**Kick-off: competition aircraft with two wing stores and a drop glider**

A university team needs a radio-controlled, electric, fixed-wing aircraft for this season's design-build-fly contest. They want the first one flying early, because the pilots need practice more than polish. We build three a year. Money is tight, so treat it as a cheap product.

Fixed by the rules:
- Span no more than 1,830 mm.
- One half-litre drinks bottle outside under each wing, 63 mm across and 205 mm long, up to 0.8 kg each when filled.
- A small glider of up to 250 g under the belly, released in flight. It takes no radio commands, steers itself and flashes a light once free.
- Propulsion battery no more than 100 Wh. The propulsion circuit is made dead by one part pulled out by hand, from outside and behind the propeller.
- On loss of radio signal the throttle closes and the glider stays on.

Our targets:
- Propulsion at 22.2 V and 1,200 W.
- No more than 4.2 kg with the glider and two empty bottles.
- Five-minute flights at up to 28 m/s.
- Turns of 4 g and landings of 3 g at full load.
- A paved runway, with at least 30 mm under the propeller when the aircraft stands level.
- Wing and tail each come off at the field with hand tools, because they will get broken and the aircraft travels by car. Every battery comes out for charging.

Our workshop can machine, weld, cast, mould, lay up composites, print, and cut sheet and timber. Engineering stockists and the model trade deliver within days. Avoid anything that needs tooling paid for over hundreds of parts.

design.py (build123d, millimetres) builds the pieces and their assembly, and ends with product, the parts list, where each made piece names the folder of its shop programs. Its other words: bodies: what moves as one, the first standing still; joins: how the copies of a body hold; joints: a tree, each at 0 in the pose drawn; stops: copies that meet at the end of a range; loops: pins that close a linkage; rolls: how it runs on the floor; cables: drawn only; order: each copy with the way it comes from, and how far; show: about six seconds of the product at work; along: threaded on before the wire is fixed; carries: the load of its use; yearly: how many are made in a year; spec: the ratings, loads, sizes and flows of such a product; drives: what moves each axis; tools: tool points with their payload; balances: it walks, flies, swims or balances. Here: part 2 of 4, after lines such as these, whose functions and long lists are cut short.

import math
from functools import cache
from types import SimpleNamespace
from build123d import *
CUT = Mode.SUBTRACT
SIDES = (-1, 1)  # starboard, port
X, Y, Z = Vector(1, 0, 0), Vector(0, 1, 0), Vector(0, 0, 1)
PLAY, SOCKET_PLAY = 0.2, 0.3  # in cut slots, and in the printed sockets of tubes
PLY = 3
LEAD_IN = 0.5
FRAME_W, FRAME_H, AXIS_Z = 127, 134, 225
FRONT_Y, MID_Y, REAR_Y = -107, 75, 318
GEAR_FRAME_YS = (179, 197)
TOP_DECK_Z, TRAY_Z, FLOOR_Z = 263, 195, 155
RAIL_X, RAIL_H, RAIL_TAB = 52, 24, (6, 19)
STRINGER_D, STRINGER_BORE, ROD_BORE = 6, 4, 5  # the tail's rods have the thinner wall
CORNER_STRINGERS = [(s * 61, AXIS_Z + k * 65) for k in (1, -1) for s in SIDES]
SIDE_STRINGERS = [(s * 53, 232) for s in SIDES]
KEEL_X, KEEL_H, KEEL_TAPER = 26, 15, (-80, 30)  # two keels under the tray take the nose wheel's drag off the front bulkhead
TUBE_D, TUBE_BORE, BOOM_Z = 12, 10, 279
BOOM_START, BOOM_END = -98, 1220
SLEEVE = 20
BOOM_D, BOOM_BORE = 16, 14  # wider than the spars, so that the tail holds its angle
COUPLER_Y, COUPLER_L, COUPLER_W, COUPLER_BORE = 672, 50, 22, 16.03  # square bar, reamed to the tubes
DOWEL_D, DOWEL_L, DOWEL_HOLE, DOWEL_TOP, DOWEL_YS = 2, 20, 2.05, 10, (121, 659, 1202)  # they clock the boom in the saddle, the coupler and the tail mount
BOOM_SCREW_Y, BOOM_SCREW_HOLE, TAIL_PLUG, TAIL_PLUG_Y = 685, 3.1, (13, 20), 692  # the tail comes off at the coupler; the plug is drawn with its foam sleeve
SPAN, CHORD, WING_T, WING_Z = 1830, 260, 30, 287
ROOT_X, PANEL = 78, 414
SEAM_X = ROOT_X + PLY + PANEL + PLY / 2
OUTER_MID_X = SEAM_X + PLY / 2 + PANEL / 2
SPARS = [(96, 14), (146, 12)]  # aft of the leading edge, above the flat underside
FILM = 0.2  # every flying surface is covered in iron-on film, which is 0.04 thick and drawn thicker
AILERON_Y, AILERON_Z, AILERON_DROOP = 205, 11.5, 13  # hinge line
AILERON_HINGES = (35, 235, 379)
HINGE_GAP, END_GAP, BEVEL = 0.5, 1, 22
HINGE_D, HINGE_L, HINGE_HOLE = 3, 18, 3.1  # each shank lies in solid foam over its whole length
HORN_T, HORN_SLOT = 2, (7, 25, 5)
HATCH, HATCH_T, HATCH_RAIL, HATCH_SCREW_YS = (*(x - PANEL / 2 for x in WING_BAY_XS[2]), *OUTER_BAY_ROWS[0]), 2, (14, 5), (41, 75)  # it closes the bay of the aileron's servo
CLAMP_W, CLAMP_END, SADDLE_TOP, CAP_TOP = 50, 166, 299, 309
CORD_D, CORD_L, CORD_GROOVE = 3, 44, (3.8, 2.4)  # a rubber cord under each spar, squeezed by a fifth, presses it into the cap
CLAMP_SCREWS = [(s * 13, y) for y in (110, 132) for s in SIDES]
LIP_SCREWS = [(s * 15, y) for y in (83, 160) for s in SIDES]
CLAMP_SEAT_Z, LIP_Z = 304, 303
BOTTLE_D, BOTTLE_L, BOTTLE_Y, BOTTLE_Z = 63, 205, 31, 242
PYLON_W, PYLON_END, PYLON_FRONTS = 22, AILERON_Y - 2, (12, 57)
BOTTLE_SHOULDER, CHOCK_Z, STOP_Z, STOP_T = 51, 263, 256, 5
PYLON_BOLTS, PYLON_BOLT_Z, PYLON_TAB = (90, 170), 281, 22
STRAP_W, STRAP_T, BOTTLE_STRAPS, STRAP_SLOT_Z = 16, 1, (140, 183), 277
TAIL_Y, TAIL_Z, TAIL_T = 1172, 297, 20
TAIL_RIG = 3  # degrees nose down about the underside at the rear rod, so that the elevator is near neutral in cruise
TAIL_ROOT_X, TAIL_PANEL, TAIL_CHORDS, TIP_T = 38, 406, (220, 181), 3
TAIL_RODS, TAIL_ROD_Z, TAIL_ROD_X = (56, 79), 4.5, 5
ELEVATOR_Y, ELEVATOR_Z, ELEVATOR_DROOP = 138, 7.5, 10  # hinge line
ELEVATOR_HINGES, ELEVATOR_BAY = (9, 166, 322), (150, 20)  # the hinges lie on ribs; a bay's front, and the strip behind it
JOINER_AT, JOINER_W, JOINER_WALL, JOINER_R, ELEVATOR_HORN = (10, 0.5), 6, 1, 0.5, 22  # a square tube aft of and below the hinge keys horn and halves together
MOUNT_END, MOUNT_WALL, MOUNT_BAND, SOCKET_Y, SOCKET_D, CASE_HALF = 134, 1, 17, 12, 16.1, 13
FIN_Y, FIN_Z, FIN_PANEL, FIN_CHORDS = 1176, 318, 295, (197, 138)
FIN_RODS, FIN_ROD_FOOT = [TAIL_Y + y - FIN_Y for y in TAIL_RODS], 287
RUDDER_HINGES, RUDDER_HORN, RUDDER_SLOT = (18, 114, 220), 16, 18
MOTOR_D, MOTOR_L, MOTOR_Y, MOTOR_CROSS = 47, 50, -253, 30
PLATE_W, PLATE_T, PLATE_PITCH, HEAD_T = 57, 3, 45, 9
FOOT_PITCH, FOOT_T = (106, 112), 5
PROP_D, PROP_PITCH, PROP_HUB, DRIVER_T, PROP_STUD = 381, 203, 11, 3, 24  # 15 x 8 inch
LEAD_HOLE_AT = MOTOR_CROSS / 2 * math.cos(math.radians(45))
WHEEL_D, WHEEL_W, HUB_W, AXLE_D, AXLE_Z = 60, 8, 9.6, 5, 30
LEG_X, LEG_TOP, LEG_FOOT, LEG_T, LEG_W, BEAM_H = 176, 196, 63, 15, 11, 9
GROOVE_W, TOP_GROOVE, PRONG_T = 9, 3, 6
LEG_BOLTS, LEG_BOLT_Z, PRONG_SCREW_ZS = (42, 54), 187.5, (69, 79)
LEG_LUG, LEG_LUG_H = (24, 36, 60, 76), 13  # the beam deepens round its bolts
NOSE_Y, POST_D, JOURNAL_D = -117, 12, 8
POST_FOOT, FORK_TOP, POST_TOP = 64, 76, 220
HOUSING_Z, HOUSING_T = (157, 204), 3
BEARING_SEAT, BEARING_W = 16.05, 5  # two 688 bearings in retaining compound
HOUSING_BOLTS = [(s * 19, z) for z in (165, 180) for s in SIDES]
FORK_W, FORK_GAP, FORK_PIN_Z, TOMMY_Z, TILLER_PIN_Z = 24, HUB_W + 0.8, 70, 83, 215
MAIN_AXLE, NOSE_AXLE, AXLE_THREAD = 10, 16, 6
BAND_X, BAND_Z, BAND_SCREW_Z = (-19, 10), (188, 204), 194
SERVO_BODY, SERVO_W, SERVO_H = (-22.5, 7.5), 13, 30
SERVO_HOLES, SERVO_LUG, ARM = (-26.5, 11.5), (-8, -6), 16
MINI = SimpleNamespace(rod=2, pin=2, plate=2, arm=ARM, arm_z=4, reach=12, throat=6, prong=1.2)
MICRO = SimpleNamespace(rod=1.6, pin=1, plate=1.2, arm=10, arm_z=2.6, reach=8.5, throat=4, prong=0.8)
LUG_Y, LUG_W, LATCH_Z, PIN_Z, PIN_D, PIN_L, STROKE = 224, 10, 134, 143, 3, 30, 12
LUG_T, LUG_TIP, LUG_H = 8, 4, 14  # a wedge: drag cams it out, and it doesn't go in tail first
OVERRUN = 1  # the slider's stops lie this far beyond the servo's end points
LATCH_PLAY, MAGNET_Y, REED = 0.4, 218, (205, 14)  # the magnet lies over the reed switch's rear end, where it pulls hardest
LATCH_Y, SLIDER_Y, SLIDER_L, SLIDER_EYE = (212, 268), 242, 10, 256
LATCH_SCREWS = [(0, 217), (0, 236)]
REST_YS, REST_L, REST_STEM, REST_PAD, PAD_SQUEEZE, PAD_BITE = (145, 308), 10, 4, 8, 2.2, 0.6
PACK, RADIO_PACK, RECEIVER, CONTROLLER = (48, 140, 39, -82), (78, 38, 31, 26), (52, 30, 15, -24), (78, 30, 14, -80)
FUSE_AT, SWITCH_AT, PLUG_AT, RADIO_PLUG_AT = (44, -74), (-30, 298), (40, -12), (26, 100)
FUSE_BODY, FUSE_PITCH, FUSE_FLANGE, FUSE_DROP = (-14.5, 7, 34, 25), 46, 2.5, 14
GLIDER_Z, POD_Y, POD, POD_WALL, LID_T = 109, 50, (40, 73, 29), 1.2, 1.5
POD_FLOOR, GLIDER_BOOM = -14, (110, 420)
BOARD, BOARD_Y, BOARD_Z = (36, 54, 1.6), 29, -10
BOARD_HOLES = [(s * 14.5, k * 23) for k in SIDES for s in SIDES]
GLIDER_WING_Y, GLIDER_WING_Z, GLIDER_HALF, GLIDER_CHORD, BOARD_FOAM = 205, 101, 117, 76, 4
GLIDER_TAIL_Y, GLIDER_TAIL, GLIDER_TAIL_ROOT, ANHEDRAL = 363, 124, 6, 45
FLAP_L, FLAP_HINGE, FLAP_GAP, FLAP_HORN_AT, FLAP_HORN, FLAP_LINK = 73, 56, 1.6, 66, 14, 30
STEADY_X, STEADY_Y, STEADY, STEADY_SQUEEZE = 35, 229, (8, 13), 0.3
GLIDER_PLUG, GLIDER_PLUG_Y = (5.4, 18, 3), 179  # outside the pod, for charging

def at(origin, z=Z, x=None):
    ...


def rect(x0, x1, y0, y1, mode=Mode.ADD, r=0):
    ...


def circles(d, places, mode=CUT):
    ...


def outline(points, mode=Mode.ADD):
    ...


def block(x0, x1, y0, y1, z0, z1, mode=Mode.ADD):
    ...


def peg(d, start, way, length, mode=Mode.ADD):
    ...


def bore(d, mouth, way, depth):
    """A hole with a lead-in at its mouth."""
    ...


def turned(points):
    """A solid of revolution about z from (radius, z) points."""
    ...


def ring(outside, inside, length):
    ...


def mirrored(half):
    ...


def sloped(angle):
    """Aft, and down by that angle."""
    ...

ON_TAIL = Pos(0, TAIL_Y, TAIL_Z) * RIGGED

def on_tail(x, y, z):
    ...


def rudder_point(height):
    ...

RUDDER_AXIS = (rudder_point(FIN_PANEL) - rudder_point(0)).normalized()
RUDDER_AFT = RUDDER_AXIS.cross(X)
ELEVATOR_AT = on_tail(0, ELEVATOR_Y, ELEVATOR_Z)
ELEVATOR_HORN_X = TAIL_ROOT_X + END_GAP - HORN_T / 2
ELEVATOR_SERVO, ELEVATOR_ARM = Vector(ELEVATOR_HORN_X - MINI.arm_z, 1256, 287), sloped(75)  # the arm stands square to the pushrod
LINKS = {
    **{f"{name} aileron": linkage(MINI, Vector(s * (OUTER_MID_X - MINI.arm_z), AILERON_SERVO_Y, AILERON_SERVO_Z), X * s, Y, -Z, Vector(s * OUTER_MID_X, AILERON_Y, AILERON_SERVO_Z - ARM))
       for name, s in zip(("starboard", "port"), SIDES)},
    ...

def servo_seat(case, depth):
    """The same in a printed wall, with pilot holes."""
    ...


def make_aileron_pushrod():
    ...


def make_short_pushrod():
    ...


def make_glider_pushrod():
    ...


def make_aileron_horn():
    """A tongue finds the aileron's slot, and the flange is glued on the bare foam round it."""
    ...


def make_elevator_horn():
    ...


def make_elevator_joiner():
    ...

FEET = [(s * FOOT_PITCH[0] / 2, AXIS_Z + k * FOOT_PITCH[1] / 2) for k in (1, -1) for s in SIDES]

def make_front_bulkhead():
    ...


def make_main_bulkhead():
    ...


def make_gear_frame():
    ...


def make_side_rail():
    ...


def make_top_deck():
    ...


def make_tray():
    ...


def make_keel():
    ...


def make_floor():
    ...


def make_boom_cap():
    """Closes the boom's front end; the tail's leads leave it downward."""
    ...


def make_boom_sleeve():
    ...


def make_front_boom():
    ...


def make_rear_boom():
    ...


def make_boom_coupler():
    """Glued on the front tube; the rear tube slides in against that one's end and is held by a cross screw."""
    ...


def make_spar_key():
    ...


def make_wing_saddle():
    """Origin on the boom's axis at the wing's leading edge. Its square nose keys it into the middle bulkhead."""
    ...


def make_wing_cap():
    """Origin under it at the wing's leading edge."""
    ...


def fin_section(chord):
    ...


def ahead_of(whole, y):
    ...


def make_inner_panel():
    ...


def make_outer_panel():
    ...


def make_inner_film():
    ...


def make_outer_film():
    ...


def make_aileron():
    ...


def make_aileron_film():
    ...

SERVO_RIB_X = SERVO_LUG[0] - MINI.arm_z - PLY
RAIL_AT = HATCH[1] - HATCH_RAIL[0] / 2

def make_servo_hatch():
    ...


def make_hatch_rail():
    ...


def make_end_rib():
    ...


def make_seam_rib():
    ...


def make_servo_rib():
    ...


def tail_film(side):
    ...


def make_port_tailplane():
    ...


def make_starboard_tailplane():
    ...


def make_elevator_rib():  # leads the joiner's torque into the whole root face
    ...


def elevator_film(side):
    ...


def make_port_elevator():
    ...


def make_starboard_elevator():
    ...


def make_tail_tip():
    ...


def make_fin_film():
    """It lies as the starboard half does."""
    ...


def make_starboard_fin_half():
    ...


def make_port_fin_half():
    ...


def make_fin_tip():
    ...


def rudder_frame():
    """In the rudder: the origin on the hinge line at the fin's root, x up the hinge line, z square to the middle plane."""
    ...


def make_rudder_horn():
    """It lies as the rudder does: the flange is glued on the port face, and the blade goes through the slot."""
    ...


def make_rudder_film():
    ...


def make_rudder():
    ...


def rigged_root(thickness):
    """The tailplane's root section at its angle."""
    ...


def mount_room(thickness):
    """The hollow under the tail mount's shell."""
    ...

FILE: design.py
def make_tail_mount():
    """Origin under the tailplane's leading edge. A shell of the root section carries the rods' sockets, the fin's foot, the boom's socket and both servos."""
    origin = Vector(0, TAIL_Y, TAIL_Z)
    boom_z, boom_end, top, w = BOOM_Z - TAIL_Z, BOOM_END - TAIL_Y, FIN_Z - TAIL_Z, MOUNT_WALL
    wall_x, dowel = ELEVATOR_SERVO.X + SERVO_LUG[0], (0, DOWEL_YS[2] - TAIL_Y, boom_z - CASE_HALF)
    with BuildPart() as part:
        extrude(Plane.YZ.offset(-TAIL_ROOT_X) * ahead_of(rigged_root(TAIL_T), MOUNT_END), 2 * TAIL_ROOT_X, dir=X)
        extrude(Plane((0, FIN_Y - TAIL_Y, 4), x_dir=Y, z_dir=Z) * ahead_of(fin_section(FIN_CHORDS[0]), MOUNT_END + TAIL_Y - FIN_Y), top - 4, dir=Z)
        with BuildSketch(Plane.YZ.offset(-TAIL_ROOT_X)):
            add(rigged_root(TAIL_T + 3))  # the raised band that holds the rudder's servo
            rect(TAIL_RODS[0], MOUNT_END, 10, top)
            rect(0, MOUNT_END, 5, top, Mode.INTERSECT)
        extrude(amount=MOUNT_BAND)
        for x0, x1 in ((w - TAIL_ROOT_X, -CASE_HALF), (w - CASE_HALF, CASE_HALF - w), (CASE_HALF, TAIL_ROOT_X - w)):
            extrude(Plane.YZ.offset(x0) * mount_room(TAIL_T), x1 - x0, dir=X, mode=CUT)
        extrude(Plane.YZ.offset(w - TAIL_ROOT_X) * mount_room(TAIL_T + 3), MOUNT_BAND - 2 * w, dir=X, mode=CUT)
        with BuildSketch(Plane.XY.offset(top - w)):  # the fin's foot is hollow too
            outline(mirrored([(1.2, 8.5), (4.8, 15), (7.4, 32), (8.4, 63), (7.4, 101), (5.2, MOUNT_END - w)]))
        extrude(amount=-top, mode=CUT)
        # sockets of the tailplane's and the fin's rods
        for y in TAIL_RODS:
            peg(8.6, on_tail(-TAIL_ROOT_X, y, TAIL_ROD_Z) - origin, X, 2 * TAIL_ROOT_X)
            peg(9, (0, y, FIN_ROD_FOOT - TAIL_Z - 1.5), Z, FIN_Z - FIN_ROD_FOOT + 1)
        # the boom's socket in its square case
        block(-CASE_HALF, CASE_HALF, SOCKET_Y, boom_end + 2, boom_z - CASE_HALF, 2)
        block(w - CASE_HALF, CASE_HALF - w, SOCKET_Y, boom_end, boom_z - CASE_HALF + w, boom_z + CASE_HALF - w, CUT)
        block(w - CASE_HALF, CASE_HALF - w, SOCKET_Y + w, boom_end, boom_z + CASE_HALF - w, 2, CUT)
        block(-SLEEVE / 2, SLEEVE / 2, SOCKET_Y, SOCKET_Y + 4, boom_z - SLEEVE / 2, boom_z + SLEEVE / 2)
        peg(BOOM_D + 3.5, (0, SOCKET_Y, boom_z), Y, boom_end - SOCKET_Y)
        block(-12, 12, SOCKET_Y + 2, boom_end, boom_z - 0.8, boom_z + 0.8)
        peg(6, dowel, Z, CASE_HALF + 12)
        peg(4, dowel, Z, CASE_HALF - SLEEVE / 2, CUT)
        peg(DOWEL_HOLE, dowel, Z, CASE_HALF + DOWEL_TOP, CUT)
        bore(SOCKET_D, (0, SOCKET_Y, boom_z), Y, boom_end - SOCKET_Y)
        peg(TUBE_BORE, (0, boom_end, boom_z), Y, 2, CUT)
        # shield ahead of the elevator's servo, and that servo's wall
        block(CASE_HALF, 33, SOCKET_Y + 1, boom_end + 2, boom_z - 14, 2)
        block(CASE_HALF, 33 - w, SOCKET_Y + 1 + w, boom_end + 2, boom_z - 14, 2, CUT)
        block(wall_x - 5, wall_x, boom_end + 5, boom_end + 53, -20, 0.5)
        with BuildSketch(Plane.YZ.offset(wall_x - w)):
            add(rigged_root(TAIL_T))
            rect(boom_end + 5, boom_end + 53, 0, 5)
            rect(boom_end + 5, boom_end + 53, 0, top, Mode.INTERSECT)
        extrude(amount=w)
        servo_seat(Pos(-origin) * LINKS["elevator"].case, 6)
        # the rudder servo's pocket
        block(-TAIL_ROOT_X, MOUNT_BAND - TAIL_ROOT_X, 84.5, MOUNT_END, 7, top - 1)
        servo_seat(Pos(-origin) * LINKS["rudder"].case, 12)
        for y in TAIL_RODS:
            bore(STRINGER_D + SOCKET_PLAY, (0, y, top), -Z, FIN_Z - FIN_ROD_FOOT)
            for s in SIDES:
                bore(STRINGER_D + SOCKET_PLAY, on_tail(s * TAIL_ROOT_X, y, TAIL_ROD_Z) - origin, X * -s, TAIL_ROOT_X - TAIL_ROD_X)
    return part.part


# ---------------------------------------------------------------- stores

def pylon(front, side):
    """Origin on the bottle's axis at the wing's leading edge. The bottle lies between a chock on its shoulder and a stop behind its base."""
    top, slot_z, base = WING_Z - FILM - BOTTLE_Z, STRAP_SLOT_Z - BOTTLE_Z, BOTTLE_Y + BOTTLE_L + 0.5
    inboard = (-side * PYLON_W / 2, side * 0.5)
    with BuildPart() as part:
        block(-PYLON_W / 2, PYLON_W / 2, PYLON_FRONTS[1], PYLON_END, top - 17, top)
        block(-PYLON_W / 2, PYLON_W / 2, front, PYLON_END, top - 12, top)
        block(-PYLON_W / 2, PYLON_W / 2, PYLON_FRONTS[1], BOTTLE_Y + BOTTLE_SHOULDER, CHOCK_Z - BOTTLE_Z, top)
        block(*inboard, PYLON_END, base, top - 12, top)  # only this arm goes on aft, inboard of the aileron
        block(*inboard, base, base + STOP_T, STOP_Z - BOTTLE_Z, top)
        add(at((0, BOTTLE_Y, 0), Y, -Z) * make_bottle(), mode=CUT)
        for y in PYLON_BOLTS:
            block(-(PLY + PLAY) / 2, (PLY + PLAY) / 2, y - PYLON_TAB / 2 - PLAY, y + PYLON_TAB / 2 + PLAY, top - 11.5, top, CUT)
            peg(3.4, (-PYLON_W, y, PYLON_BOLT_Z - BOTTLE_Z), X, 2 * PYLON_W, CUT)
        for y in BOTTLE_STRAPS:
            block(-PYLON_W, PYLON_W, y - 0.5, y + STRAP_W + 0.5, slot_z, slot_z + 2.5, CUT)
        for y0, y1 in ((front + 2, 76), (104, 137)):
            block(-PYLON_W / 2 + 2, PYLON_W / 2 - 2, y0, y1, top - 10, top, CUT)
    return part.part


def make_starboard_pylon():
    return pylon(PYLON_FRONTS[0], -1)


def make_port_pylon():
    return pylon(PYLON_FRONTS[1], 1)


def make_bottle():
    r = BOTTLE_D / 2
    with BuildPart() as part:
        with BuildSketch(Plane.XZ):
            with BuildLine():
                Polyline((17, 25), (17, 23.5), (15, 23.5), (15, 6), (15.5, 6), (15.5, 2), (13.5, 0), (0, 0), (0, BOTTLE_L), (r - 8, BOTTLE_L))
                RadiusArc((r - 8, BOTTLE_L), (r, BOTTLE_L - 8), 8)
                Line((r, BOTTLE_L - 8), (r, BOTTLE_SHOULDER))
                TangentArc((r, BOTTLE_SHOULDER), (17, 25), tangent=(0, -1))
            make_face()
        revolve(axis=Axis.Z)
    return part.part


def strap(inside):
    with BuildPart() as part:
        with BuildSketch():
            add(inside)
            offset(amount=STRAP_T)
            add(inside, mode=CUT)
        extrude(amount=STRAP_W)
    return part.part


def make_bottle_strap():
    r, corner = BOTTLE_D / 2, Vector(PYLON_W / 2, STRAP_SLOT_Z - BOTTLE_Z)
    angle = math.atan2(corner.Y, corner.X) - math.acos(r / corner.length)
    x, y = r * math.cos(angle), r * math.sin(angle)
    with BuildSketch() as inside:
        Circle(r)
        outline([(x, y), (corner.X, corner.Y), (-corner.X, corner.Y), (-x, y)])
    return strap(inside.sketch)


def make_pack_strap():
    with BuildSketch() as inside:
        rect(-PACK[0] / 2, PACK[0] / 2, -PACK[2], PLY)
    return strap(inside.sketch)


# ---------------------------------------------------------------- nose

PLATE_SCREWS = [(s * PLATE_PITCH / 2, k * PLATE_PITCH / 2) for k in (1, -1) for s in SIDES]
MOTOR_SCREWS = [(MOTOR_CROSS / 2 * a, MOTOR_CROSS / 2 * b) for a, b in ((1, 0), (0, 1), (-1, 0), (0, -1))]
TRUSS_L = FRONT_Y - MOTOR_Y - PLATE_T


def make_motor_truss():
    """z forward from the front bulkhead."""
    with BuildPart() as part:
        with BuildSketch(Plane.XY.offset(TRUSS_L - HEAD_T)):
            RectangleRounded(PLATE_W, PLATE_W, 3)
            Circle(21, mode=CUT)
        extrude(amount=HEAD_T)
        for (x, z), (u, v) in zip(FEET, PLATE_SCREWS):
            foot = Vector(x - math.copysign(3.5, x), z - AXIS_Z - math.copysign(3.5, v), FOOT_T)
            with BuildSketch(Plane(foot)):  # a ribbed strut
                RectangleRounded(11, 5, 1)
                RectangleRounded(5, 11, 1)
                Circle(4.3)
            run = Vector(u, v, TRUSS_L - HEAD_T) - foot
            extrude(amount=run.length, dir=run.normalized())
            with BuildSketch():
                with Locations(((x + foot.X) / 2, (z - AXIS_Z + foot.Y) / 2)):
                    RectangleRounded(15, 15, 5)
            extrude(amount=FOOT_T)
            peg(6.6, (x, z - AXIS_Z, FOOT_T), Z, 60, CUT)
            peg(3.4, (x, z - AXIS_Z, 0), Z, FOOT_T, CUT)
            peg(4, (u, v, TRUSS_L), -Z, 8.5, CUT)
    return part.part


def make_motor_plate():
    with BuildPart() as part:
        with BuildSketch():
            RectangleRounded(PLATE_W, PLATE_W, 3)
            circles(10, [(0, 0), (LEAD_HOLE_AT, LEAD_HOLE_AT)])  # for the shaft's clip and the motor's leads
            circles(4.5, MOTOR_SCREWS)  # the 30 mm cross of a 41-size outrunner
        extrude(amount=PLATE_T)
        with Locations(*[(x, y, PLATE_T) for x, y in PLATE_SCREWS]):
            CounterSinkHole(1.7, 3.36, counter_sink_angle=90)
    return part.part


def make_motor_stator():
    with BuildPart() as part:
        add(turned([(3.05, 0), (MOTOR_D / 2, 0), (MOTOR_D / 2, 8), (8, 8), (8, 12), (20, 12), (20, 42), (3.05, 42)]))
        for x, y in MOTOR_SCREWS:
            peg(4, (x, y, 0), Z, 8, CUT)
    return part.part


def make_motor_rotor():
    r, top = MOTOR_D / 2, MOTOR_L + DRIVER_T
    return turned([(0, -2), (4, -2), (4, -0.1), (3, -0.1), (3, 42.1), (5, 42.1), (5, 46), (20.4, 46), (20.4, 8.4), (r, 8.4), (r, MOTOR_L), (11, MOTOR_L), (11, top), (4, top), (4, top + PROP_STUD), (0, top + PROP_STUD)])


def make_propeller():
    stations = [(10, 13, 7), (30, 20, 5.5), (65, 29, 4), (105, 30, 3), (150, 22, 2), (180, 13, 1.2), (PROP_D / 2, 5, 0.8)]  # radius, chord, thickness
    with BuildPart() as blade:
        for r, chord, thickness in stations:
            twist = min(math.degrees(math.atan(PROP_PITCH / (2 * math.pi * r))), 25)
            with BuildSketch(Plane.YZ.offset(r)):
                with Locations((0, PROP_HUB / 2)):
                    Ellipse(chord / 2, thickness / 2, rotation=twist)
        loft()
    with BuildPart() as part:
        peg(26, (0, 0, 0), Z, PROP_HUB)
        with PolarLocations(0, 2):
            add(blade.part)
        peg(8.05, (0, 0, 0), Z, PROP_HUB, CUT)
    return part.part


def make_nose_housing():
    """Origin on the post's axis at the floor."""
    back, (foot, top) = FRONT_Y - NOSE_Y, HOUSING_Z
    with BuildPart() as part:
        with BuildSketch(Plane.XY.offset(foot)) as plan:
            rect(-12, 12, -10, back)
            chamfer(plan.vertices().group_by(Axis.Y)[0], 2.5)
        extrude(amount=BAND_Z[0] - foot)
        block(*BAND_X, -10, back, BAND_Z[0], top)
        block(-25, 25, back - HOUSING_T, back, foot, 198)
        for s in SIDES:
            block(s * 23.5, s * 26, 1, back, foot, 199)  # edge ribs
        block(-25, 25, 1, back, foot, foot + 2)
        block(-25, 25, 1, back, 185.5, BAND_Z[0])
        block(-20, -11, -1, back, top, 221)  # lug beside the tiller
        block(25, 31, 4, back, 194, 206)  # guard beside the pushrod
        peg(13, (0, 0, foot), Z, top - foot, CUT)
        bore(BEARING_SEAT, (0, 0, foot), Z, BEARING_W)
        bore(BEARING_SEAT, (0, 0, top), -Z, BEARING_W)
        for x, z in HOUSING_BOLTS:
            peg(3.4, (x, back, z), -Y, HOUSING_T, CUT)
        peg(1.7, (BAND_X[0], 0, BAND_SCREW_Z), X, 8, CUT)
    return part.part


def make_nose_band():
    """A bumper on the front of the housing."""
    with BuildPart() as part:
        block(BAND_X[0] - 2, BAND_X[1] + 2, -12, 4, *BAND_Z)
        block(BAND_X[0], BAND_X[1] + PLAY, -10, 4, *BAND_Z, CUT)
        block(BAND_X[1], BAND_X[1] + 2, -4, 4, *BAND_Z, CUT)
        peg(2.4, (BAND_X[0], 0, BAND_SCREW_Z), -X, 2, CUT)
    return part.part


def post_profile():
    j, r, shoulder = (JOURNAL_D - 0.04) / 2, POST_D / 2, HOUSING_Z[0]
    return [(j - LEAD_IN, POST_FOOT), (j, POST_FOOT + LEAD_IN), (j, FORK_TOP), (r, FORK_TOP), (r, shoulder - 1), (5, shoulder - 1), (5, shoulder), (j, shoulder), (j, POST_TOP - LEAD_IN), (j - LEAD_IN, POST_TOP)]


POST_HOLES = (FORK_PIN_Z, TOMMY_Z, TILLER_PIN_Z)


def make_nose_post():
    with BuildPart() as part:
        add(turned([(0, POST_FOOT), *post_profile(), (0, POST_TOP)]))
        for z in POST_HOLES:
            peg(2.5, (0, -POST_D, z), Y, 2 * POST_D, CUT)
    return part.part


def make_nose_fork():
    with BuildPart() as part:
        with BuildSketch(Plane.XZ) as front:
            rect(-FORK_W / 2, FORK_W / 2, AXLE_Z - 7, FORK_TOP - 4)
            fillet(front.vertices().group_by(Axis.Y)[-1], 5)
            rect(-7, 7, 0, AXLE_Z + WHEEL_D / 2 + 2, CUT, r=3)
        extrude(amount=7, both=True)
        with BuildSketch(Plane.YZ):
            with Locations((0, AXLE_Z + 40)):
                SlotCenterToCenter(80, 13.6, rotation=90)
        extrude(amount=FORK_W, both=True, mode=Mode.INTERSECT)
        peg(15, (0, 0, POST_FOOT - 1.5), Z, FORK_TOP - POST_FOOT + 1.5)
        for s in SIDES:
            peg(10, (s * 7.5, 0, AXLE_Z), X * -s, 7.5 - FORK_GAP / 2)
        bore(AXLE_D, (-FORK_W / 2, 0, AXLE_Z), X, FORK_W / 2)  # for the axle's insert
        peg(AXLE_D + 0.1, (0, 0, AXLE_Z), X, FORK_W / 2, CUT)
        peg(9.5, (NOSE_AXLE - FORK_GAP / 2 - 0.3, 0, AXLE_Z), X, 5, CUT)
        bore(JOURNAL_D + 0.1, (0, 0, FORK_TOP), -Z, FORK_TOP - POST_FOOT + 3)
        peg(2.5, (0, -10, FORK_PIN_Z), Y, 20, CUT)
    return part.part


def make_tiller():
    eye, foot = LINKS["steering"].eye.Z, HOUSING_Z[1]
    with BuildPart() as part:
        peg(10, (0, 0, foot), Z, 3)  # bears on the inner ring only
        peg(14, (0, 0, foot + 2), Z, 22)
        with BuildSketch(Plane.XZ.offset(4)):
            outline([(-4, eye - 1), (21, eye - 1), (21, eye + 6), (-4, foot + 25)])
        extrude(amount=3.5)
        with BuildSketch(Plane.XY.offset(eye - MINI.plate / 2)):
            outline([(0, -7), (21, -7), (21, 0), (ARM + 2, 2.8), (7, 2.8), (0, 6)])
            circles(MINI.pin + PLAY, [(ARM, 0)])
        extrude(amount=MINI.plate)
        bore(JOURNAL_D + 0.1, (0, 0, foot), Z, POST_TOP - foot + 0.5)
        peg(2.5, (0, -10, TILLER_PIN_Z), Y, 20, CUT)
    return part.part


# ---------------------------------------------------------------- main gear

@cache
def leg_blank():
    """One bow from wheel to wheel, so that the landing's moment stays in the metal. x from the centre line, y up from the beam's top."""
    drop, inner = LEG_FOOT - LEG_TOP, LEG_X - LEG_W
    lug = list(zip(LEG_LUG, (-BEAM_H, -LEG_LUG_H, -LEG_LUG_H, -BEAM_H)))
    with BuildPart() as part:
        with BuildSketch() as front:
            outline(mirrored([*lug, (inner - 14, -BEAM_H), (inner, -BEAM_H - 14), (inner, drop), (LEG_X, drop), (LEG_X, 0)]))
            fillet(front.vertices().group_by(Axis.Y)[-1], 4)
            fillet([v for v in front.vertices() if abs(v.X) < inner + 1 and drop + 1 < v.Y < -1], 8)
        extrude(amount=LEG_T)
    return part.part


def make_main_leg():
    with BuildPart() as part:
        add(leg_blank())
        z0, z1 = (LEG_T - GROOVE_W) / 2, (LEG_T + GROOVE_W) / 2
        block(-LEG_X - 1, LEG_X + 1, -TOP_GROOVE, 1, z0, z1, CUT)
        for s in SIDES:
            block(s * (LEG_X - PRONG_T), s * (LEG_X + 1), -LEG_TOP, 1, z0, z1, CUT)
            for x in LEG_BOLTS:
                peg(3.2, (s * x, LEG_BOLT_Z - LEG_TOP, 0), Z, LEG_T, CUT)
            for z in PRONG_SCREW_ZS:
                peg(3, (s * LEG_X, z - LEG_TOP, LEG_T / 2), X * -s, LEG_W, CUT)
    return part.part


@cache
def prong_blank():
    """Origin on the axle, y up. Its tongue lies in the leg's groove."""
    shoulder, tongue = LEG_FOOT - AXLE_Z - PLAY, GROOVE_W / 2 - PLAY
    with BuildPart() as part:
        with BuildSketch():
            outline([(-5, 0), (5, 0), (LEG_T / 2, shoulder), (-LEG_T / 2, shoulder)])
            rect(-tongue, tongue, shoulder - 3, shoulder + 22, r=2)
            Circle(5)
        extrude(amount=PRONG_T)
    return part.part


def make_wheel_prong():
    with BuildPart() as part:
        add(prong_blank())
        peg(4, (0, 0, 0), Z, PRONG_T, CUT)
        for z in PRONG_SCREW_ZS:
            peg(3.2, (0, z - AXLE_Z, 0), Z, PRONG_T, CUT)
    return part.part


def make_corner_pad():
    """Origin at the leg's outer top corner."""
    with BuildPart() as part:
        with BuildSketch() as side:
            rect(-22, -1, -10, 3, r=2.5)
            rect(-23, -PRONG_T, -11, -TOP_GROOVE, CUT)
        extrude(amount=(GROOVE_W - PLAY) / 2, both=True)
    return part.part


def make_wheel():
    r, w, h, a = WHEEL_D / 2, WHEEL_W / 2, HUB_W / 2, AXLE_D / 2 + 0.05
    with BuildPart() as part:
        with BuildSketch(Plane.XZ) as section:
            outline([(a, -h), (5, -h), (5, -w), (r, -w), (r, w), (5, w), (5, h), (a, h)])
            fillet(section.vertices().group_by(Axis.X)[-1], 2.5)
        revolve(axis=Axis.Z)
    return part.part


def axle(shoulder):
    with BuildPart() as part:
        add(turned([(0, -AXLE_THREAD), (2, -AXLE_THREAD), (2, 0), (AXLE_D / 2, 0), (AXLE_D / 2, shoulder), (4.5, shoulder), (4.5, shoulder + 4), (0, shoulder + 4)]))
        hex_socket(2.5, shoulder + 4, 2.5)
    return part.part


# ---------------------------------------------------------------- latch

def lug_wedge(play, height):
    """The lug's side view, from its front face at the latch's underside."""
    with BuildSketch() as side:
        outline([(-play, 0), (LUG_T + play, 0), (LUG_T + play - (LUG_T - LUG_TIP) * height / LUG_H, height), (-play, height)])
    return side.sketch


def make_latch_body():
    """Origin on the pin's axis at the lug's front face."""
    (front, end), foot, top = (y - LUG_Y for y in LATCH_Y), LATCH_Z - PIN_Z, FLOOR_Z - PIN_Z
    stop, brace = SLIDER_Y + SLIDER_L + STROKE + OVERRUN - LUG_Y, STEADY_Y - LUG_Y
    with BuildPart() as part:
        block(-7.5, 7.5, front, SLIDER_Y - OVERRUN - LUG_Y, foot, top)
        block(-5, 5, front, end, 8, top)
        block(-5, 5, stop, end, 5, top)
        with BuildSketch(Plane.XZ.offset(-brace)):  # the glider's steadies bear on this brace
            outline([(-40, foot), (40, foot), (40, foot + 2), (7, foot + 5), (-7, foot + 5), (-40, foot + 2)])
        extrude(amount=OVERRUN - STEADY[1])
        extrude(Plane.YZ * Pos(0, foot) * lug_wedge(LATCH_PLAY, LUG_H + 2), LUG_W / 2 + LATCH_PLAY, both=True, mode=CUT)
        bore(PIN_D + PLAY, (0, front, 0), Y, SLIDER_Y - LATCH_Y[0])
        peg(6.3, (0, MAGNET_Y - LUG_Y, foot), Z, 3, CUT)
        for x, y in LATCH_SCREWS:
            peg(2.2, (x, y - LUG_Y, top), -Z, 8.5, CUT)
    return part.part


def make_latch_slider():
    """Origin on the pin's axis at its front face."""
    eye = SLIDER_EYE - SLIDER_Y
    with BuildPart() as part:
        block(-4, 4, 0, SLIDER_L, -3.5, 8 - LATCH_PLAY)
        with BuildSketch(Plane.XY.offset(-MINI.plate / 2)):
            with Locations((0, eye - 4)):
                SlotCenterToCenter(8, 6.4, rotation=90)
            circles(MINI.pin + PLAY, [(0, eye)])
        extrude(amount=MINI.plate)
        bore(PIN_D + 0.1, (0, 0, 0), Y, 8)
    return part.part


PAD_SEAT = STRINGER_D / 2 + REST_PAD - PAD_SQUEEZE


def make_glider_rest():
    """Origin on the glider boom's axis. The fork keeps the boom in line; the sponge in it takes up the lug's play and pushes the glider off."""
    top, gap, stem = FLOOR_Z - GLIDER_Z, (STRINGER_D + SOCKET_PLAY) / 2, REST_STEM / 2
    with BuildPart() as part:
        with BuildSketch(Plane.XZ):
            outline(mirrored([(gap, PAD_SEAT), (gap, -1), (gap + 1, -4), (gap + 2, -4), (gap + 2, PAD_SEAT + 2), (stem, PAD_SEAT + 8),
                              (stem, top - 6), (7, top - 1.5), (7, top), (stem, top), (stem, top + PLY)]))
        extrude(amount=REST_L / 2, both=True)
    return part.part


def make_rest_pad():
    with BuildPart() as part:
        block(-STRINGER_D / 2, STRINGER_D / 2, -REST_L / 2, REST_L / 2, PAD_SEAT - REST_PAD, PAD_SEAT)
        peg(STRINGER_D, (0, -REST_L / 2, -PAD_BITE), Y, REST_L, CUT)  # the dent that the boom presses into it
    return part.part


# ---------------------------------------------------------------- glider

POD_TOP = POD_FLOOR + POD[2]
POD_SCREWS = [(x, BOARD_Y + y) for x, y in BOARD_HOLES]


def make_glider_pod():
    """Origin on the boom's axis at the front face; open below."""
    w, length, rim, socket = POD[0] / 2, POD[1], POD_FLOOR + LID_T, GLIDER_BOOM[0] - POD_Y
    with BuildPart() as part:
        block(-w, w, 0, length, rim, POD_TOP)
        block(-w + POD_WALL, w - POD_WALL, POD_WALL, length - POD_WALL, rim, POD_TOP - POD_WALL, CUT)
        for x, y in POD_SCREWS:
            block(x - math.copysign(2.6, x), math.copysign(w, x), y - 2.6, y + 2.6, BOARD_Z + BOARD[2], POD_TOP)
            peg(1.7, (x, y, BOARD_Z), Z, 11, CUT)
        peg(9.5, (0, socket - 1.2, 0), Y, length - socket + 1.2)
        block(-0.8, 0.8, socket, length, 0, POD_TOP)
        bore(STRINGER_D + SOCKET_PLAY, (0, length, 0), -Y, length - socket)
        peg(8, (0, 0, 0), Y, 8.6 - 1)
        peg(5.1, (0, 0, 0), Y, 8, CUT)  # for the strobe
        block(-10, 10, length - POD_WALL, length, rim, rim + 6.5, CUT)  # for the leads
        block(w - POD_WALL, w, BOARD_Y - 6, BOARD_Y + 6, BOARD_Z + 1.5, BOARD_Z + 10, CUT)  # for the switch
    return part.part


def make_pod_lid():
    with BuildPart() as part:
        block(-POD[0] / 2, POD[0] / 2, 0, POD[1], 0, LID_T)
        for x, y in POD_SCREWS:
            peg(5.2, (x, y, 0), Z, BOARD_Z - POD_FLOOR)
            peg(2.4, (x, y, 0), Z, 5, CUT)
    return part.part


def make_glider_board():
    with BuildPart() as part:
        with BuildSketch():
            Rectangle(*BOARD[:2])
            circles(2.4, BOARD_HOLES)
        extrude(amount=BOARD[2])
    return part.part


def make_glider_wing():
    """Origin at the middle of the leading edge."""
    with BuildPart() as part:
        with BuildSketch():
            rect(-GLIDER_HALF, GLIDER_HALF, 0, GLIDER_CHORD)
            for s in SIDES:
                rect(s * (GLIDER_HALF - FLAP_L - END_GAP), s * GLIDER_HALF, FLAP_HINGE - FLAP_GAP / 2, GLIDER_CHORD, CUT)
        extrude(amount=BOARD_FOAM)
    return part.part


def make_glider_tail():
    """Origin at the tip's leading edge, x aft, y inboard."""
    with BuildPart() as part:
        with BuildSketch():
            rect(0, GLIDER_CHORD, 0, GLIDER_TAIL - GLIDER_TAIL_ROOT)
            rect(FLAP_HINGE - FLAP_GAP / 2, GLIDER_CHORD, 0, FLAP_L + END_GAP, CUT)
        extrude(amount=BOARD_FOAM)
    return part.part


def make_glider_flap():
    """Origin at the middle of the hinge line, x aft."""
    with BuildPart() as part:
        with BuildSketch():
            rect(FLAP_GAP / 2, GLIDER_CHORD - FLAP_HINGE, -FLAP_L / 2, FLAP_L / 2)
        extrude(amount=BOARD_FOAM)
    return part.part


def make_glider_horn():
    with BuildPart() as part:
        block(3, 16, -4, 4, 0, 1)
        with BuildSketch(Plane.XZ):
            outline([(4, 1), (15, 1), (1.5, FLAP_HORN + 1.3), (-1.5, FLAP_HORN - 1.3)])
            circles(4.4, [(0, FLAP_HORN)], Mode.ADD)
            circles(MICRO.pin + PLAY, [(0, FLAP_HORN)])
        extrude(amount=MICRO.plate / 2, both=True)
    return part.part


def make_hinge_tape():
    with BuildPart() as part:
        block(-6, 6, -28, 28, 0, 0.1)
    return part.part


REED_Z, REED_LEAD = LATCH_Z - 4, 3

def make_glider_hanger():
    """Origin on the boom's axis at the wing's leading edge. It holds the wing, and its lug goes into the latch."""
    wing, lug, shoulder, pin = GLIDER_WING_Z + BOARD_FOAM - GLIDER_Z, LUG_Y - GLIDER_WING_Y, LATCH_Z - GLIDER_Z, PIN_Z - GLIDER_Z
    reed, plug = Vector(0, REED[0] - GLIDER_WING_Y, REED_Z - GLIDER_Z), GLIDER_PLUG_Y - GLIDER_WING_Y
    with BuildPart() as part:
        extrude(Plane.YZ * Pos(lug, shoulder) * lug_wedge(0, LUG_H), LUG_W / 2, both=True)
        chamfer(part.faces().sort_by(Axis.Z)[-1].edges(), 1)
        block(-LUG_W / 2, LUG_W / 2, lug, lug + LUG_T, shoulder - 7, shoulder)
        block(-LUG_W / 2, LUG_W / 2, lug, lug + 5, 0, shoulder)
        block(-3, 3, REED[0] - GLIDER_WING_Y, lug + 12, shoulder - 7, shoulder - LATCH_PLAY)
        block(-1, 1, REED[0] - GLIDER_WING_Y, lug + 12, 0, shoulder - 5)
        block(-4.3, 4.3, -PLAY, 42, wing, 4.3)
        block(-12, 12, 0, 42, wing, wing + 1)
        peg(9, (0, -27, 0), Y, 27 - PLAY)
        for y in (-27, -12):
            peg(13, (0, y, 0), Y, 5)
        block(-3, 3, plug, plug + GLIDER_PLUG[1], GLIDER_WING_Z - GLIDER_Z, wing)  # pad for the pack's plug
        bore(STRINGER_D + SOCKET_PLAY, (0, 42, 0), -Y, 70)
        peg(PIN_D + LATCH_PLAY, (0, lug, pin), Y, LUG_T, CUT)
        with Locations(at((0, lug + LUG_TIP, pin), Y)):  # leads the pin in against the sponges
            Cone((PIN_D + LATCH_PLAY) / 2, (PIN_D + LATCH_PLAY) / 2 + 1.5, 3, align=(Align.CENTER, Align.CENTER, Align.MIN), mode=CUT)
        peg(3, reed, Y, REED[1] + REED_LEAD + 1, CUT)
        peg(3, reed + Y * (REED[1] + REED_LEAD - 1), X, 4, CUT)  # for the reed switch's rear lead
    return part.part


def make_glider_tail_mount():
    with BuildPart() as part:
        with BuildSketch(Plane.XZ):
            Circle(4.6)
            for s in SIDES:
                with Locations(Location((0, 0), -90 + s * (90 - ANHEDRAL))):
                    rect(2, 22, -s * BOARD_FOAM / 2, -s * (BOARD_FOAM / 2 + 1.2))
        extrude(amount=-48)
        bore(STRINGER_D + SOCKET_PLAY, (0, 0, 0), Y, 48)
    return part.part


def make_glider_steady():
    with BuildPart() as part:
        Box(STEADY[1], LATCH_Z + STEADY_SQUEEZE - GLIDER_WING_Z - BOARD_FOAM, STEADY[0], align=Align.MIN)
    return part.part


# ---------------------------------------------------------------- bought units

def hex_socket(across, top, depth):
    with BuildSketch(Plane.XY.offset(top)) as socket:
        RegularPolygon(across / 2, 6, major_radius=False)
    extrude(socket.sketch, -depth, mode=CUT)


def shank(d, length):
    return [(0, -length), (0.38 * d, -length), (d / 2, 0.12 * d - length)]


@cache
def cap_screw(d, length):
    head, key = {2: (3.8, 1.5), 3: (5.5, 2.5), 4: (7, 3)}[d]
    with BuildPart() as part:
        add(turned([*shank(d, length), (d / 2, 0), (head / 2, 0), (head / 2, 0.9 * d), (head / 2 - 0.1 * d, d), (0, d)]))
        hex_socket(key, d, 0.55 * d)
    return part.part


def button_screw(length):
    with BuildPart() as part:
        add(turned([*shank(3, length), (1.5, 0), (2.85, 0), (2.85, 0.25), (2.6, 0.66), (2, 1.25), (1.2, 1.65), (0, 1.65)]))
        hex_socket(2, 1.65, 1)
    return part.part


def countersunk_screw(length):
    with BuildPart() as part:
        add(turned([*shank(3, length), (1.5, -1.86), (3.36, 0), (0, 0)]))
        hex_socket(2, 0, 1.3)
    return part.part


def tapping_screw(d, length):
    head, high = 0.95 * d, 0.83 * d
    with BuildPart() as part:
        add(turned([(0, -length), (0.2, -length), (d / 2, 0.8 * d - length), (d / 2, 0), (head, 0), (head, 0.58 * high), (0.66 * head, high), (0, high)]))
        block(-d / 2, d / 2, -0.25, 0.25, high / 2, high, CUT)
        block(-0.25, 0.25, -d / 2, d / 2, high / 2, high, CUT)
    return part.part


def nut(d, across, high, collar=0):
    with BuildPart() as part:
        with BuildSketch():
            RegularPolygon(across / 2, 6, major_radius=False)
        extrude(amount=high)
        if collar:
            peg(0.9 * across, (0, 0, high), Z, collar)
        peg(d, (0, 0, 0), Z, high + collar, CUT)
    return part.part


def insert(d, length):
    return turned([(d / 2, 0), (d / 2, -length), (d / 2 + 0.5, -length), (d / 2 + 0.5, 0)])


def pin(d, length):
    return turned([(0, 0), (d / 2 - 0.3, 0), (d / 2, 0.6), (d / 2, length - 0.6), (d / 2 - 0.3, length), (0, length)])


def make_servo_case():
    with BuildPart() as part:
        with BuildSketch():
            rect(*SERVO_BODY, -SERVO_W / 2, SERVO_W / 2, r=1)
        extrude(amount=-SERVO_H)
        block(SERVO_HOLES[0] - 2.5, SERVO_HOLES[1] + 2.5, -SERVO_W / 2, SERVO_W / 2, *SERVO_LUG)
        for h in SERVO_HOLES:
            peg(2.4, (h, 0, -10), Z, 10, CUT)
        peg(5.1, (0, 0, 0), -Z, 6, CUT)
    return part.part


def servo_arm(kind, shaft, hub):
    with BuildPart() as part:
        peg(shaft, (0, 0, -shaft), Z, shaft + kind.arm_z)
        with BuildSketch(Plane.XY.offset(kind.arm_z - kind.plate / 2)):
            Circle(hub / 2)
            outline([(0, -0.45 * hub), (kind.arm, -1.4 * kind.pin), (kind.arm, 1.4 * kind.pin), (0, 0.45 * hub)])
            circles(2.8 * kind.pin, [(kind.arm, 0)], Mode.ADD)
            circles(kind.pin + 0.1, [(kind.arm, 0)])
        extrude(amount=kind.plate)
    return part.part


def clevis_half(kind):
    return kind.plate / 2 + PLAY + kind.prong


def clevis(kind):
    """Origin in the middle of its pin, which lies along z; the pushrod is screwed in from +x."""
    h, gap = clevis_half(kind), kind.plate / 2 + PLAY
    with BuildPart() as part:
        with BuildSketch():
            Circle(h)
            rect(0, kind.throat + 1, -h, h)
            circles(kind.pin, [(0, 0)])
        extrude(amount=h, both=True)
        block(-h, kind.throat, -h, h, -gap, gap, CUT)
        peg(2 * h - 0.6, (kind.throat, 0, 0), X, kind.reach - kind.throat)
        peg(kind.rod, (kind.throat, 0, 0), X, kind.reach - kind.throat, CUT)
    return part.part


def clevis_pin(kind):  # without the groove by which it snaps into the far prong
    h, r = clevis_half(kind), kind.pin / 2
    return turned([(0, -h - 0.5), (0.6 * r, -h - 0.5), (r, -h), (r, h), (r + 0.6, h), (r + 0.6, h + 0.5), (0, h + 0.5)])


def make_micro_servo_case():
    with BuildPart() as part:
        block(-16, 4, -4, 4, -17, 0)
        peg(3.1, (0, 0, 0), -Z, 4, CUT)
    return part.part


def hinge_half(fork):
    """x is the hinge line; the shank points along +y."""
    with BuildPart() as part:
        peg(HINGE_D, (0, 0, 0), Y, HINGE_L)
        Sphere(HINGE_D / 2, rotation=(90, 0, 0))
        if fork:
            block(-0.55, 0.55, -2, 2.3, -2, 2, CUT)
            peg(1, (-0.6, 0, 0), X, 1.2)
        else:
            for s in SIDES:
                block(s * 0.5, s * 2, -2, 2.3, -2, 2, CUT)
            peg(1.06, (-1, 0, 0), X, 2, CUT)
    return part.part


def box_unit(width, length, height, radius=0.6):
    with BuildPart() as part:
        block(-width / 2, width / 2, 0, length, 0, height)
        fillet(part.edges().filter_by(Axis.Y), radius)
    return part.part


SOCKET_YS, INLET_Y = [4.5 + 3 * k for k in range(7)], 27


def make_receiver():
    with BuildPart() as part:
        add(box_unit(*RECEIVER[:3]))
        for y in SOCKET_YS:  # keyed three-pin servo plugs in their sockets
            block(RECEIVER[0] / 2, RECEIVER[0] / 2 + 7, y - 1.3, y + 1.3, 4, 12)
        block(RECEIVER[0] / 2, RECEIVER[0] / 2 + 7, INLET_Y - 2.6, INLET_Y + 2.6, 2.9, 13.1)  # the supply's XT30 plug
    return part.part


def make_fuse_holder():
    """Origin between its bolts; it hangs by its flange, and the fuse pulls out toward +x."""
    back, face, length, depth = FUSE_BODY
    with BuildPart() as part:
        with BuildSketch():
            rect(back, face - 1, -FUSE_PITCH / 2 - 5, FUSE_PITCH / 2 + 5, r=3)
            circles(3.4, [(0, k * FUSE_PITCH / 2) for k in SIDES])
        extrude(amount=-FUSE_FLANGE)
        block(back, face, -length / 2, length / 2, -depth, 0)
        block(face - 14.5, face, -14.6, 14.6, -FUSE_DROP - 4.5, -FUSE_DROP + 4.5, CUT)
    return part.part


def make_arming_fuse():
    with BuildPart() as part:
        block(FUSE_BODY[1] - 14.5, FUSE_BODY[1] + 9, -14.6, 14.6, -FUSE_DROP - 4.53, -FUSE_DROP + 4.53)
    return part.part


def make_spar_cushion():
    with BuildPart() as part:
        peg(CORD_D, (0, 0, 0), Z, CORD_L)
    return part.part


def make_reed_switch():
    with BuildPart() as part:
        add(pin(2.7, REED[1]))
        peg(0.5, (0, 0, -REED_LEAD), Z, REED[1] + 2 * REED_LEAD)
    return part.part


def make_radio_switch():
    with BuildPart() as part:
        block(-10.5, 10.5, -7.5, 7.5, 0, 2)
        block(-9.5, 9.5, -6.35, 6.35, -11, 0)
        block(-3.9, 3.9, -2.4, 2.4, -17.1, -11)
        with BuildSketch(Plane.XZ):
            outline([(-8.3, 2), (8.3, 2), (8.3, 5.1), (-8.3, 3)])
        extrude(amount=5, both=True)
    return part.part


def make_strobe():
    with BuildPart() as part:
        add(turned([(0, 0), (2.9, 0), (2.9, 1), (2.5, 1), (2.5, 6.1), (2.2, 7.3), (1.3, 8.25), (0, 8.6)]))
        for s in SIDES:
            block(s * 1, s * 1.5, -0.25, 0.25, -4, 0)
    return part.part


# ---------------------------------------------------------------- places

def upright(y):
    """A bulkhead whose front face is at y."""
    return at((0, y + PLY, AXIS_Z), -Y, X)


def rib(x, y, z):
    return at((x, y, z), X, Y)


def either_way(x, y, z, s, thickness):
    """A flat piece as it is cut, or turned over so that its x points to starboard."""
    return at((x, y, z + (thickness if s < 0 else 0)), Z * s, X * s)


def inboard_end(s, near, length):
    """The smaller x of something that reaches outboard from near."""
    return near if s > 0 else -near - length


INNER_XS = [inboard_end(s, ROOT_X + PLY, PANEL) for s in SIDES]
OUTER_XS = [inboard_end(s, SEAM_X + PLY / 2, PANEL) for s in SIDES]
TAIL_AFT = sloped(-TAIL_RIG)
# each hinge point: where, its axis, the way of its fixed and of its moving shank
HINGES = [
    *[(Vector(x0 + x, AILERON_Y, WING_Z + AILERON_Z), X, -Y, sloped(AILERON_DROOP)) for x0 in OUTER_XS for x in AILERON_HINGES],
    *[(ELEVATOR_AT + X * s * (TAIL_ROOT_X + x), X, -TAIL_AFT, sloped(ELEVATOR_DROOP - TAIL_RIG)) for s in SIDES for x in ELEVATOR_HINGES],
    *[(rudder_point(h), RUDDER_AXIS, -RUDDER_AFT, RUDDER_AFT) for h in RUDDER_HINGES],
]
# M3 bolts with lock nuts: under the head, the way the head faces, the grip
LEG_JOINTS = [(Vector(s * x, GEAR_FRAME_YS[0] - 0.5, LEG_BOLT_Z), -Y, 0.5 + 2 * PLY + LEG_T) for s in SIDES for x in LEG_BOLTS]
PYLON_JOINTS = [(Vector(s * (SEAM_X + PYLON_W / 2), y, PYLON_BOLT_Z), X * s, PYLON_W) for s in SIDES for y in PYLON_BOLTS]
TRUSS_JOINTS = [(Vector(x, FRONT_Y - FOOT_T, z), -Y, FOOT_T + PLY) for x, z in FEET]
HOUSING_JOINTS = [(Vector(x, FRONT_Y - HOUSING_T, z), -Y, HOUSING_T + PLY) for x, z in HOUSING_BOLTS]
FUSE_JOINTS = [(Vector(FUSE_AT[0], FUSE_AT[1] + k * FUSE_PITCH / 2, TRAY_Z - FUSE_FLANGE), -Z, FUSE_FLANGE + PLY) for k in SIDES]
BOLTED = LEG_JOINTS + PYLON_JOINTS + TRUSS_JOINTS + HOUSING_JOINTS + FUSE_JOINTS
IN_PLYWOOD = ("starboard aileron", "port aileron", "steering", "latch")
IN_NYLON = ("elevator", "rudder")
LUG_GRIP = SERVO_LUG[1] - SERVO_LUG[0] + PLY
# the servos' screws go in through the plywood, and their nuts bear on the lugs
LUG_SCREWS = [LINKS[name].case * at((h, 0, SERVO_LUG[1] - LUG_GRIP), -Z, Y) for name in IN_PLYWOOD for h in SERVO_HOLES]
ON_MOTOR = at((0, MOTOR_Y, AXIS_Z), -Y, X)
ON_POST = Location((0, NOSE_Y, 0))
IN_POD = Location((0, POD_Y, GLIDER_Z))
BEARING_ZS = (HOUSING_Z[0], HOUSING_Z[1] - BEARING_W)
ON_FIN = at((0, FIN_Y, FIN_Z), -X, Z)
ON_RUDDER = at(rudder_point(0), -X, RUDDER_AXIS) * rudder_frame().location.inverse()
TAIL_ROD_L = TAIL_ROOT_X + TAIL_PANEL + TIP_T - TAIL_ROD_X
FIN_ROD_L = FIN_Z + FIN_PANEL + TIP_T - FIN_ROD_FOOT
STRINGER_L = REAR_Y + PLY - FRONT_Y

if __name__ == "__main__":
    main_bulkhead, gear_frame, side_rail, stringer = make_main_bulkhead(), make_gear_frame(), make_side_rail(), ring(STRINGER_D, STRINGER_BORE, STRINGER_L)
    spar, end_rib, seam_rib, servo_rib = ring(TUBE_D, TUBE_BORE, SPAN), make_end_rib(), make_seam_rib(), make_servo_rib()
    inner_panel, outer_panel, aileron = make_inner_panel(), make_outer_panel(), make_aileron()
    inner_film, outer_film, aileron_film = make_inner_film(), make_outer_film(), make_aileron_film()
    servo_hatch, hatch_rail, hatch_screw, keel = make_servo_hatch(), make_hatch_rail(), tapping_screw(2.2, 6.5), make_keel()
    tail_rod, fin_rod, tail_tip = ring(STRINGER_D, ROD_BORE, TAIL_ROD_L), ring(STRINGER_D, ROD_BORE, FIN_ROD_L), make_tail_tip()
    elevator_rib, spar_cushion, dowel, glider_rest, rest_pad = make_elevator_rib(), make_spar_cushion(), pin(DOWEL_D, DOWEL_L), make_glider_rest(), make_rest_pad()
    hinge_fork, hinge_tongue, servo_case, servo_output = hinge_half(True), hinge_half(False), make_servo_case(), servo_arm(MINI, 5, 8)
    micro_case, micro_output, glider_pushrod, glider_horn = make_micro_servo_case(), servo_arm(MICRO, 3, 5), make_glider_pushrod(), make_glider_horn()
    mini_clevis, mini_pin, micro_clevis, micro_pin = clevis(MINI), clevis_pin(MINI), clevis(MICRO), clevis_pin(MICRO)
    aileron_pushrod, short_pushrod, aileron_horn = make_aileron_pushrod(), make_short_pushrod(), make_aileron_horn()
    bottle, bottle_strap, pack_strap = make_bottle(), make_bottle_strap(), make_pack_strap()
    wheel_prong, corner_pad, wheel, axle_screw = make_wheel_prong(), make_corner_pad(), make_wheel(), axle(MAIN_AXLE)
    glider_tail, glider_flap, hinge_tape, glider_steady = make_glider_tail(), make_glider_flap(), make_hinge_tape(), make_glider_steady()
    washer, lock_nut, small_nut, spring_pin = ring(7, 3.2, 0.5), nut(3, 5.5, 2.4, 1.6), nut(2, 4, 1.6, 0.6), pin(2.5, 14)
    insert_m3, insert_m4, inner_ring, outer_ring = insert(3, 4), insert(4, 6), ring(10.6, JOURNAL_D, BEARING_W), ring(16, 11, BEARING_W)
    prong_screw, plate_screw, small_screw, pod_screw, latch_screw = button_screw(10), countersunk_screw(10), tapping_screw(2.2, 6.5), tapping_screw(2.2, 13), tapping_screw(2.9, 9.5)
    assembly = Compound(children=[
        upright(FRONT_Y) * make_front_bulkhead(),  # Front bulkhead-1
        *[upright(y) * main_bulkhead for y in (MID_Y, REAR_Y)],  # Main bulkhead
        *[upright(y) * gear_frame for y in GEAR_FRAME_YS],  # Gear frame
        *[rib(inboard_end(s, RAIL_X, PLY), 0, TOP_DECK_Z + PLY) * side_rail for s in SIDES],  # Side rail
        Location((0, 0, TOP_DECK_Z)) * make_top_deck(),  # Top deck-1
        Location((0, 0, TRAY_Z)) * make_tray(),  # Tray-1
        *[rib(inboard_end(s, KEEL_X, PLY), 0, 0) * keel for s in SIDES],  # Keel
        Location((0, 0, FLOOR_Z)) * make_floor(),  # Floor-1
        *[at((x, FRONT_Y, z), Y) * stringer for x, z in CORNER_STRINGERS + SIDE_STRINGERS],  # Stringer
        Location((0, FRONT_Y, BOOM_Z)) * make_boom_cap(),  # Boom cap-1
        Location((0, REAR_Y, BOOM_Z)) * make_boom_sleeve(),  # Boom sleeve-1
        Location((0, 0, BOOM_Z)) * make_front_boom(),  # Front boom-1
        Location((0, COUPLER_Y, BOOM_Z)) * make_boom_coupler(),  # Boom coupler-1
        Location((0, 0, BOOM_Z)) * make_rear_boom(),  # Rear boom-1
        *[Location((0, y, BOOM_Z + DOWEL_TOP - DOWEL_L)) * dowel for y in DOWEL_YS],  # Boom dowel
        at((0, BOOM_SCREW_Y, BOOM_Z - COUPLER_W / 2), -Z) * cap_screw(3, 25),  # Boom screw-1
        at((0, TAIL_PLUG_Y, BOOM_Z), Y) * pin(*TAIL_PLUG),  # Tail plug-1
        Location((0, 0, BOOM_Z)) * make_wing_saddle(),  # Wing saddle-1
        Location((0, 0, SADDLE_TOP)) * make_wing_cap(),  # Wing cap-1
        *[rib(-CORD_L / 2, y, WING_Z + z - TUBE_D / 2 - CORD_GROOVE[1] + CORD_D / 2) * spar_cushion for y, z in SPARS],  # Spar cushion
        *[Location((x, y, CLAMP_SEAT_Z)) * cap_screw(4, 12) for x, y in CLAMP_SCREWS],  # Clamp screw
        *[Location((x, y, LIP_Z)) * cap_screw(3, 8) for x, y in LIP_SCREWS],  # Lip screw
        *[Location((x, y, SADDLE_TOP)) * insert_m4 for x, y in CLAMP_SCREWS],  # Insert M4
        *[Location((x, y, SADDLE_TOP)) * insert_m3 for x, y in LIP_SCREWS],  # Insert M3
        *[ON_MOTOR * Location((x, y, -PLATE_T)) * insert_m3 for x, y in PLATE_SCREWS],  # Insert M3
        *[rib(-SPAN / 2, y, WING_Z + z) * spar for y, z in SPARS],  # Spar
        Location() * make_spar_key(),  # Spar key-1
        *[rib(inboard_end(s, x, PLY), 0, WING_Z) * end_rib for s in SIDES for x in (ROOT_X, SPAN / 2 - PLY)],  # End rib
        *[rib(s * SEAM_X - PLY / 2, 0, WING_Z) * seam_rib for s in SIDES],  # Seam rib
        *[rib(inboard_end(s, OUTER_MID_X + SERVO_RIB_X, PLY), 0, WING_Z) * servo_rib for s in SIDES],  # Servo rib
        *[Location((x, 0, WING_Z)) * inner_panel for x in INNER_XS],  # Inner panel
        *[Location((x, 0, WING_Z)) * inner_film for x in INNER_XS],  # Inner film
        *[Location((x, 0, WING_Z)) * outer_panel for x in OUTER_XS],  # Outer panel
        *[Location((x, 0, WING_Z)) * outer_film for x in OUTER_XS],  # Outer film
        *[either_way(s * OUTER_MID_X, 0, WING_Z, s, HATCH_T) * servo_hatch for s in SIDES],  # Servo hatch
        *[either_way(s * OUTER_MID_X + k * RAIL_AT, 0, WING_Z + HATCH_T, k, HATCH_RAIL[1]) * hatch_rail for s in SIDES for k in SIDES],  # Hatch rail
        *[Location((x, 0, WING_Z)) * aileron for x in OUTER_XS],  # Aileron
        *[Location((x, 0, WING_Z)) * aileron_film for x in OUTER_XS],  # Aileron film
        *[at((s * OUTER_MID_X, AILERON_Y, WING_Z + AILERON_Z), -X, Y) * aileron_horn for s in SIDES],  # Aileron horn
        Location((-SEAM_X, 0, BOTTLE_Z)) * make_starboard_pylon(),  # Starboard pylon-1
        Location((SEAM_X, 0, BOTTLE_Z)) * make_port_pylon(),  # Port pylon-1
        *[at((s * SEAM_X, BOTTLE_Y, BOTTLE_Z), Y) * bottle for s in SIDES],  # Bottle
        *[at((s * SEAM_X, y + STRAP_W, BOTTLE_Z), -Y, X) * bottle_strap for s in SIDES for y in BOTTLE_STRAPS],  # Bottle strap
        Location((0, TAIL_Y, TAIL_Z)) * make_tail_mount(),  # Tail mount-1
        *[ON_TAIL * at((s * TAIL_ROD_X, y, TAIL_ROD_Z), X * s) * tail_rod for s in SIDES for y in TAIL_RODS],  # Tail rod
        ON_TAIL * Pos(-TAIL_ROOT_X, 0) * make_starboard_tailplane(),  # Starboard tailplane-1
        ON_TAIL * Pos(TAIL_ROOT_X, 0) * make_port_tailplane(),  # Port tailplane-1
        ON_TAIL * Pos(-TAIL_ROOT_X, 0) * tail_film(-1),  # Starboard tail film-1
        ON_TAIL * Pos(TAIL_ROOT_X, 0) * tail_film(1),  # Port tail film-1
        *[ON_TAIL * rib(inboard_end(s, TAIL_ROOT_X + TAIL_PANEL, TIP_T), 0, 0) * tail_tip for s in SIDES],  # Tail tip
        ON_TAIL * Pos(-TAIL_ROOT_X, 0) * make_starboard_elevator(),  # Starboard elevator-1
        ON_TAIL * Pos(TAIL_ROOT_X, 0) * make_port_elevator(),  # Port elevator-1
        ON_TAIL * Pos(-TAIL_ROOT_X, 0) * elevator_film(-1),  # Starboard elevator film-1
        ON_TAIL * Pos(TAIL_ROOT_X, 0) * elevator_film(1),  # Port elevator film-1
        *[ON_TAIL * rib(inboard_end(s, TAIL_ROOT_X + END_GAP, PLY), 0, 0) * elevator_rib for s in SIDES],  # Elevator rib
        ON_TAIL * Pos(0, ELEVATOR_Y + JOINER_AT[0], ELEVATOR_Z - JOINER_AT[1]) * make_elevator_joiner(),  # Elevator joiner-1
        ON_TAIL * at((ELEVATOR_HORN_X + HORN_T / 2, ELEVATOR_Y, ELEVATOR_Z), -X, Y) * make_elevator_horn(),  # Elevator horn-1
        *[Location((0, FIN_Y + y, FIN_ROD_FOOT)) * fin_rod for y in FIN_RODS],  # Fin rod
        ON_FIN * make_starboard_fin_half(),  # Starboard fin half-1
        at((0, FIN_Y, FIN_Z), X, -Z) * make_port_fin_half(),  # Port fin half-1
        ON_FIN * make_fin_film(),  # Fin film-1
        at((0, FIN_Y, FIN_Z + FIN_PANEL), Z, Y) * make_fin_tip(),  # Fin tip-1
        ON_RUDDER * make_rudder(),  # Rudder-1
        ON_RUDDER * make_rudder_film(),  # Rudder film-1
        ON_RUDDER * make_rudder_horn(),  # Rudder horn-1
        *[at(point, axis.cross(fixed), axis) * hinge_fork for point, axis, fixed, _ in HINGES],  # Hinge fork
        *[at(point, axis.cross(moving), axis) * hinge_tongue for point, axis, _, moving in HINGES],  # Hinge tongue
        *[link.case * servo_case for link in LINKS.values()],  # Servo case
        *[link.arm * servo_output for link in LINKS.values()],  # Servo output
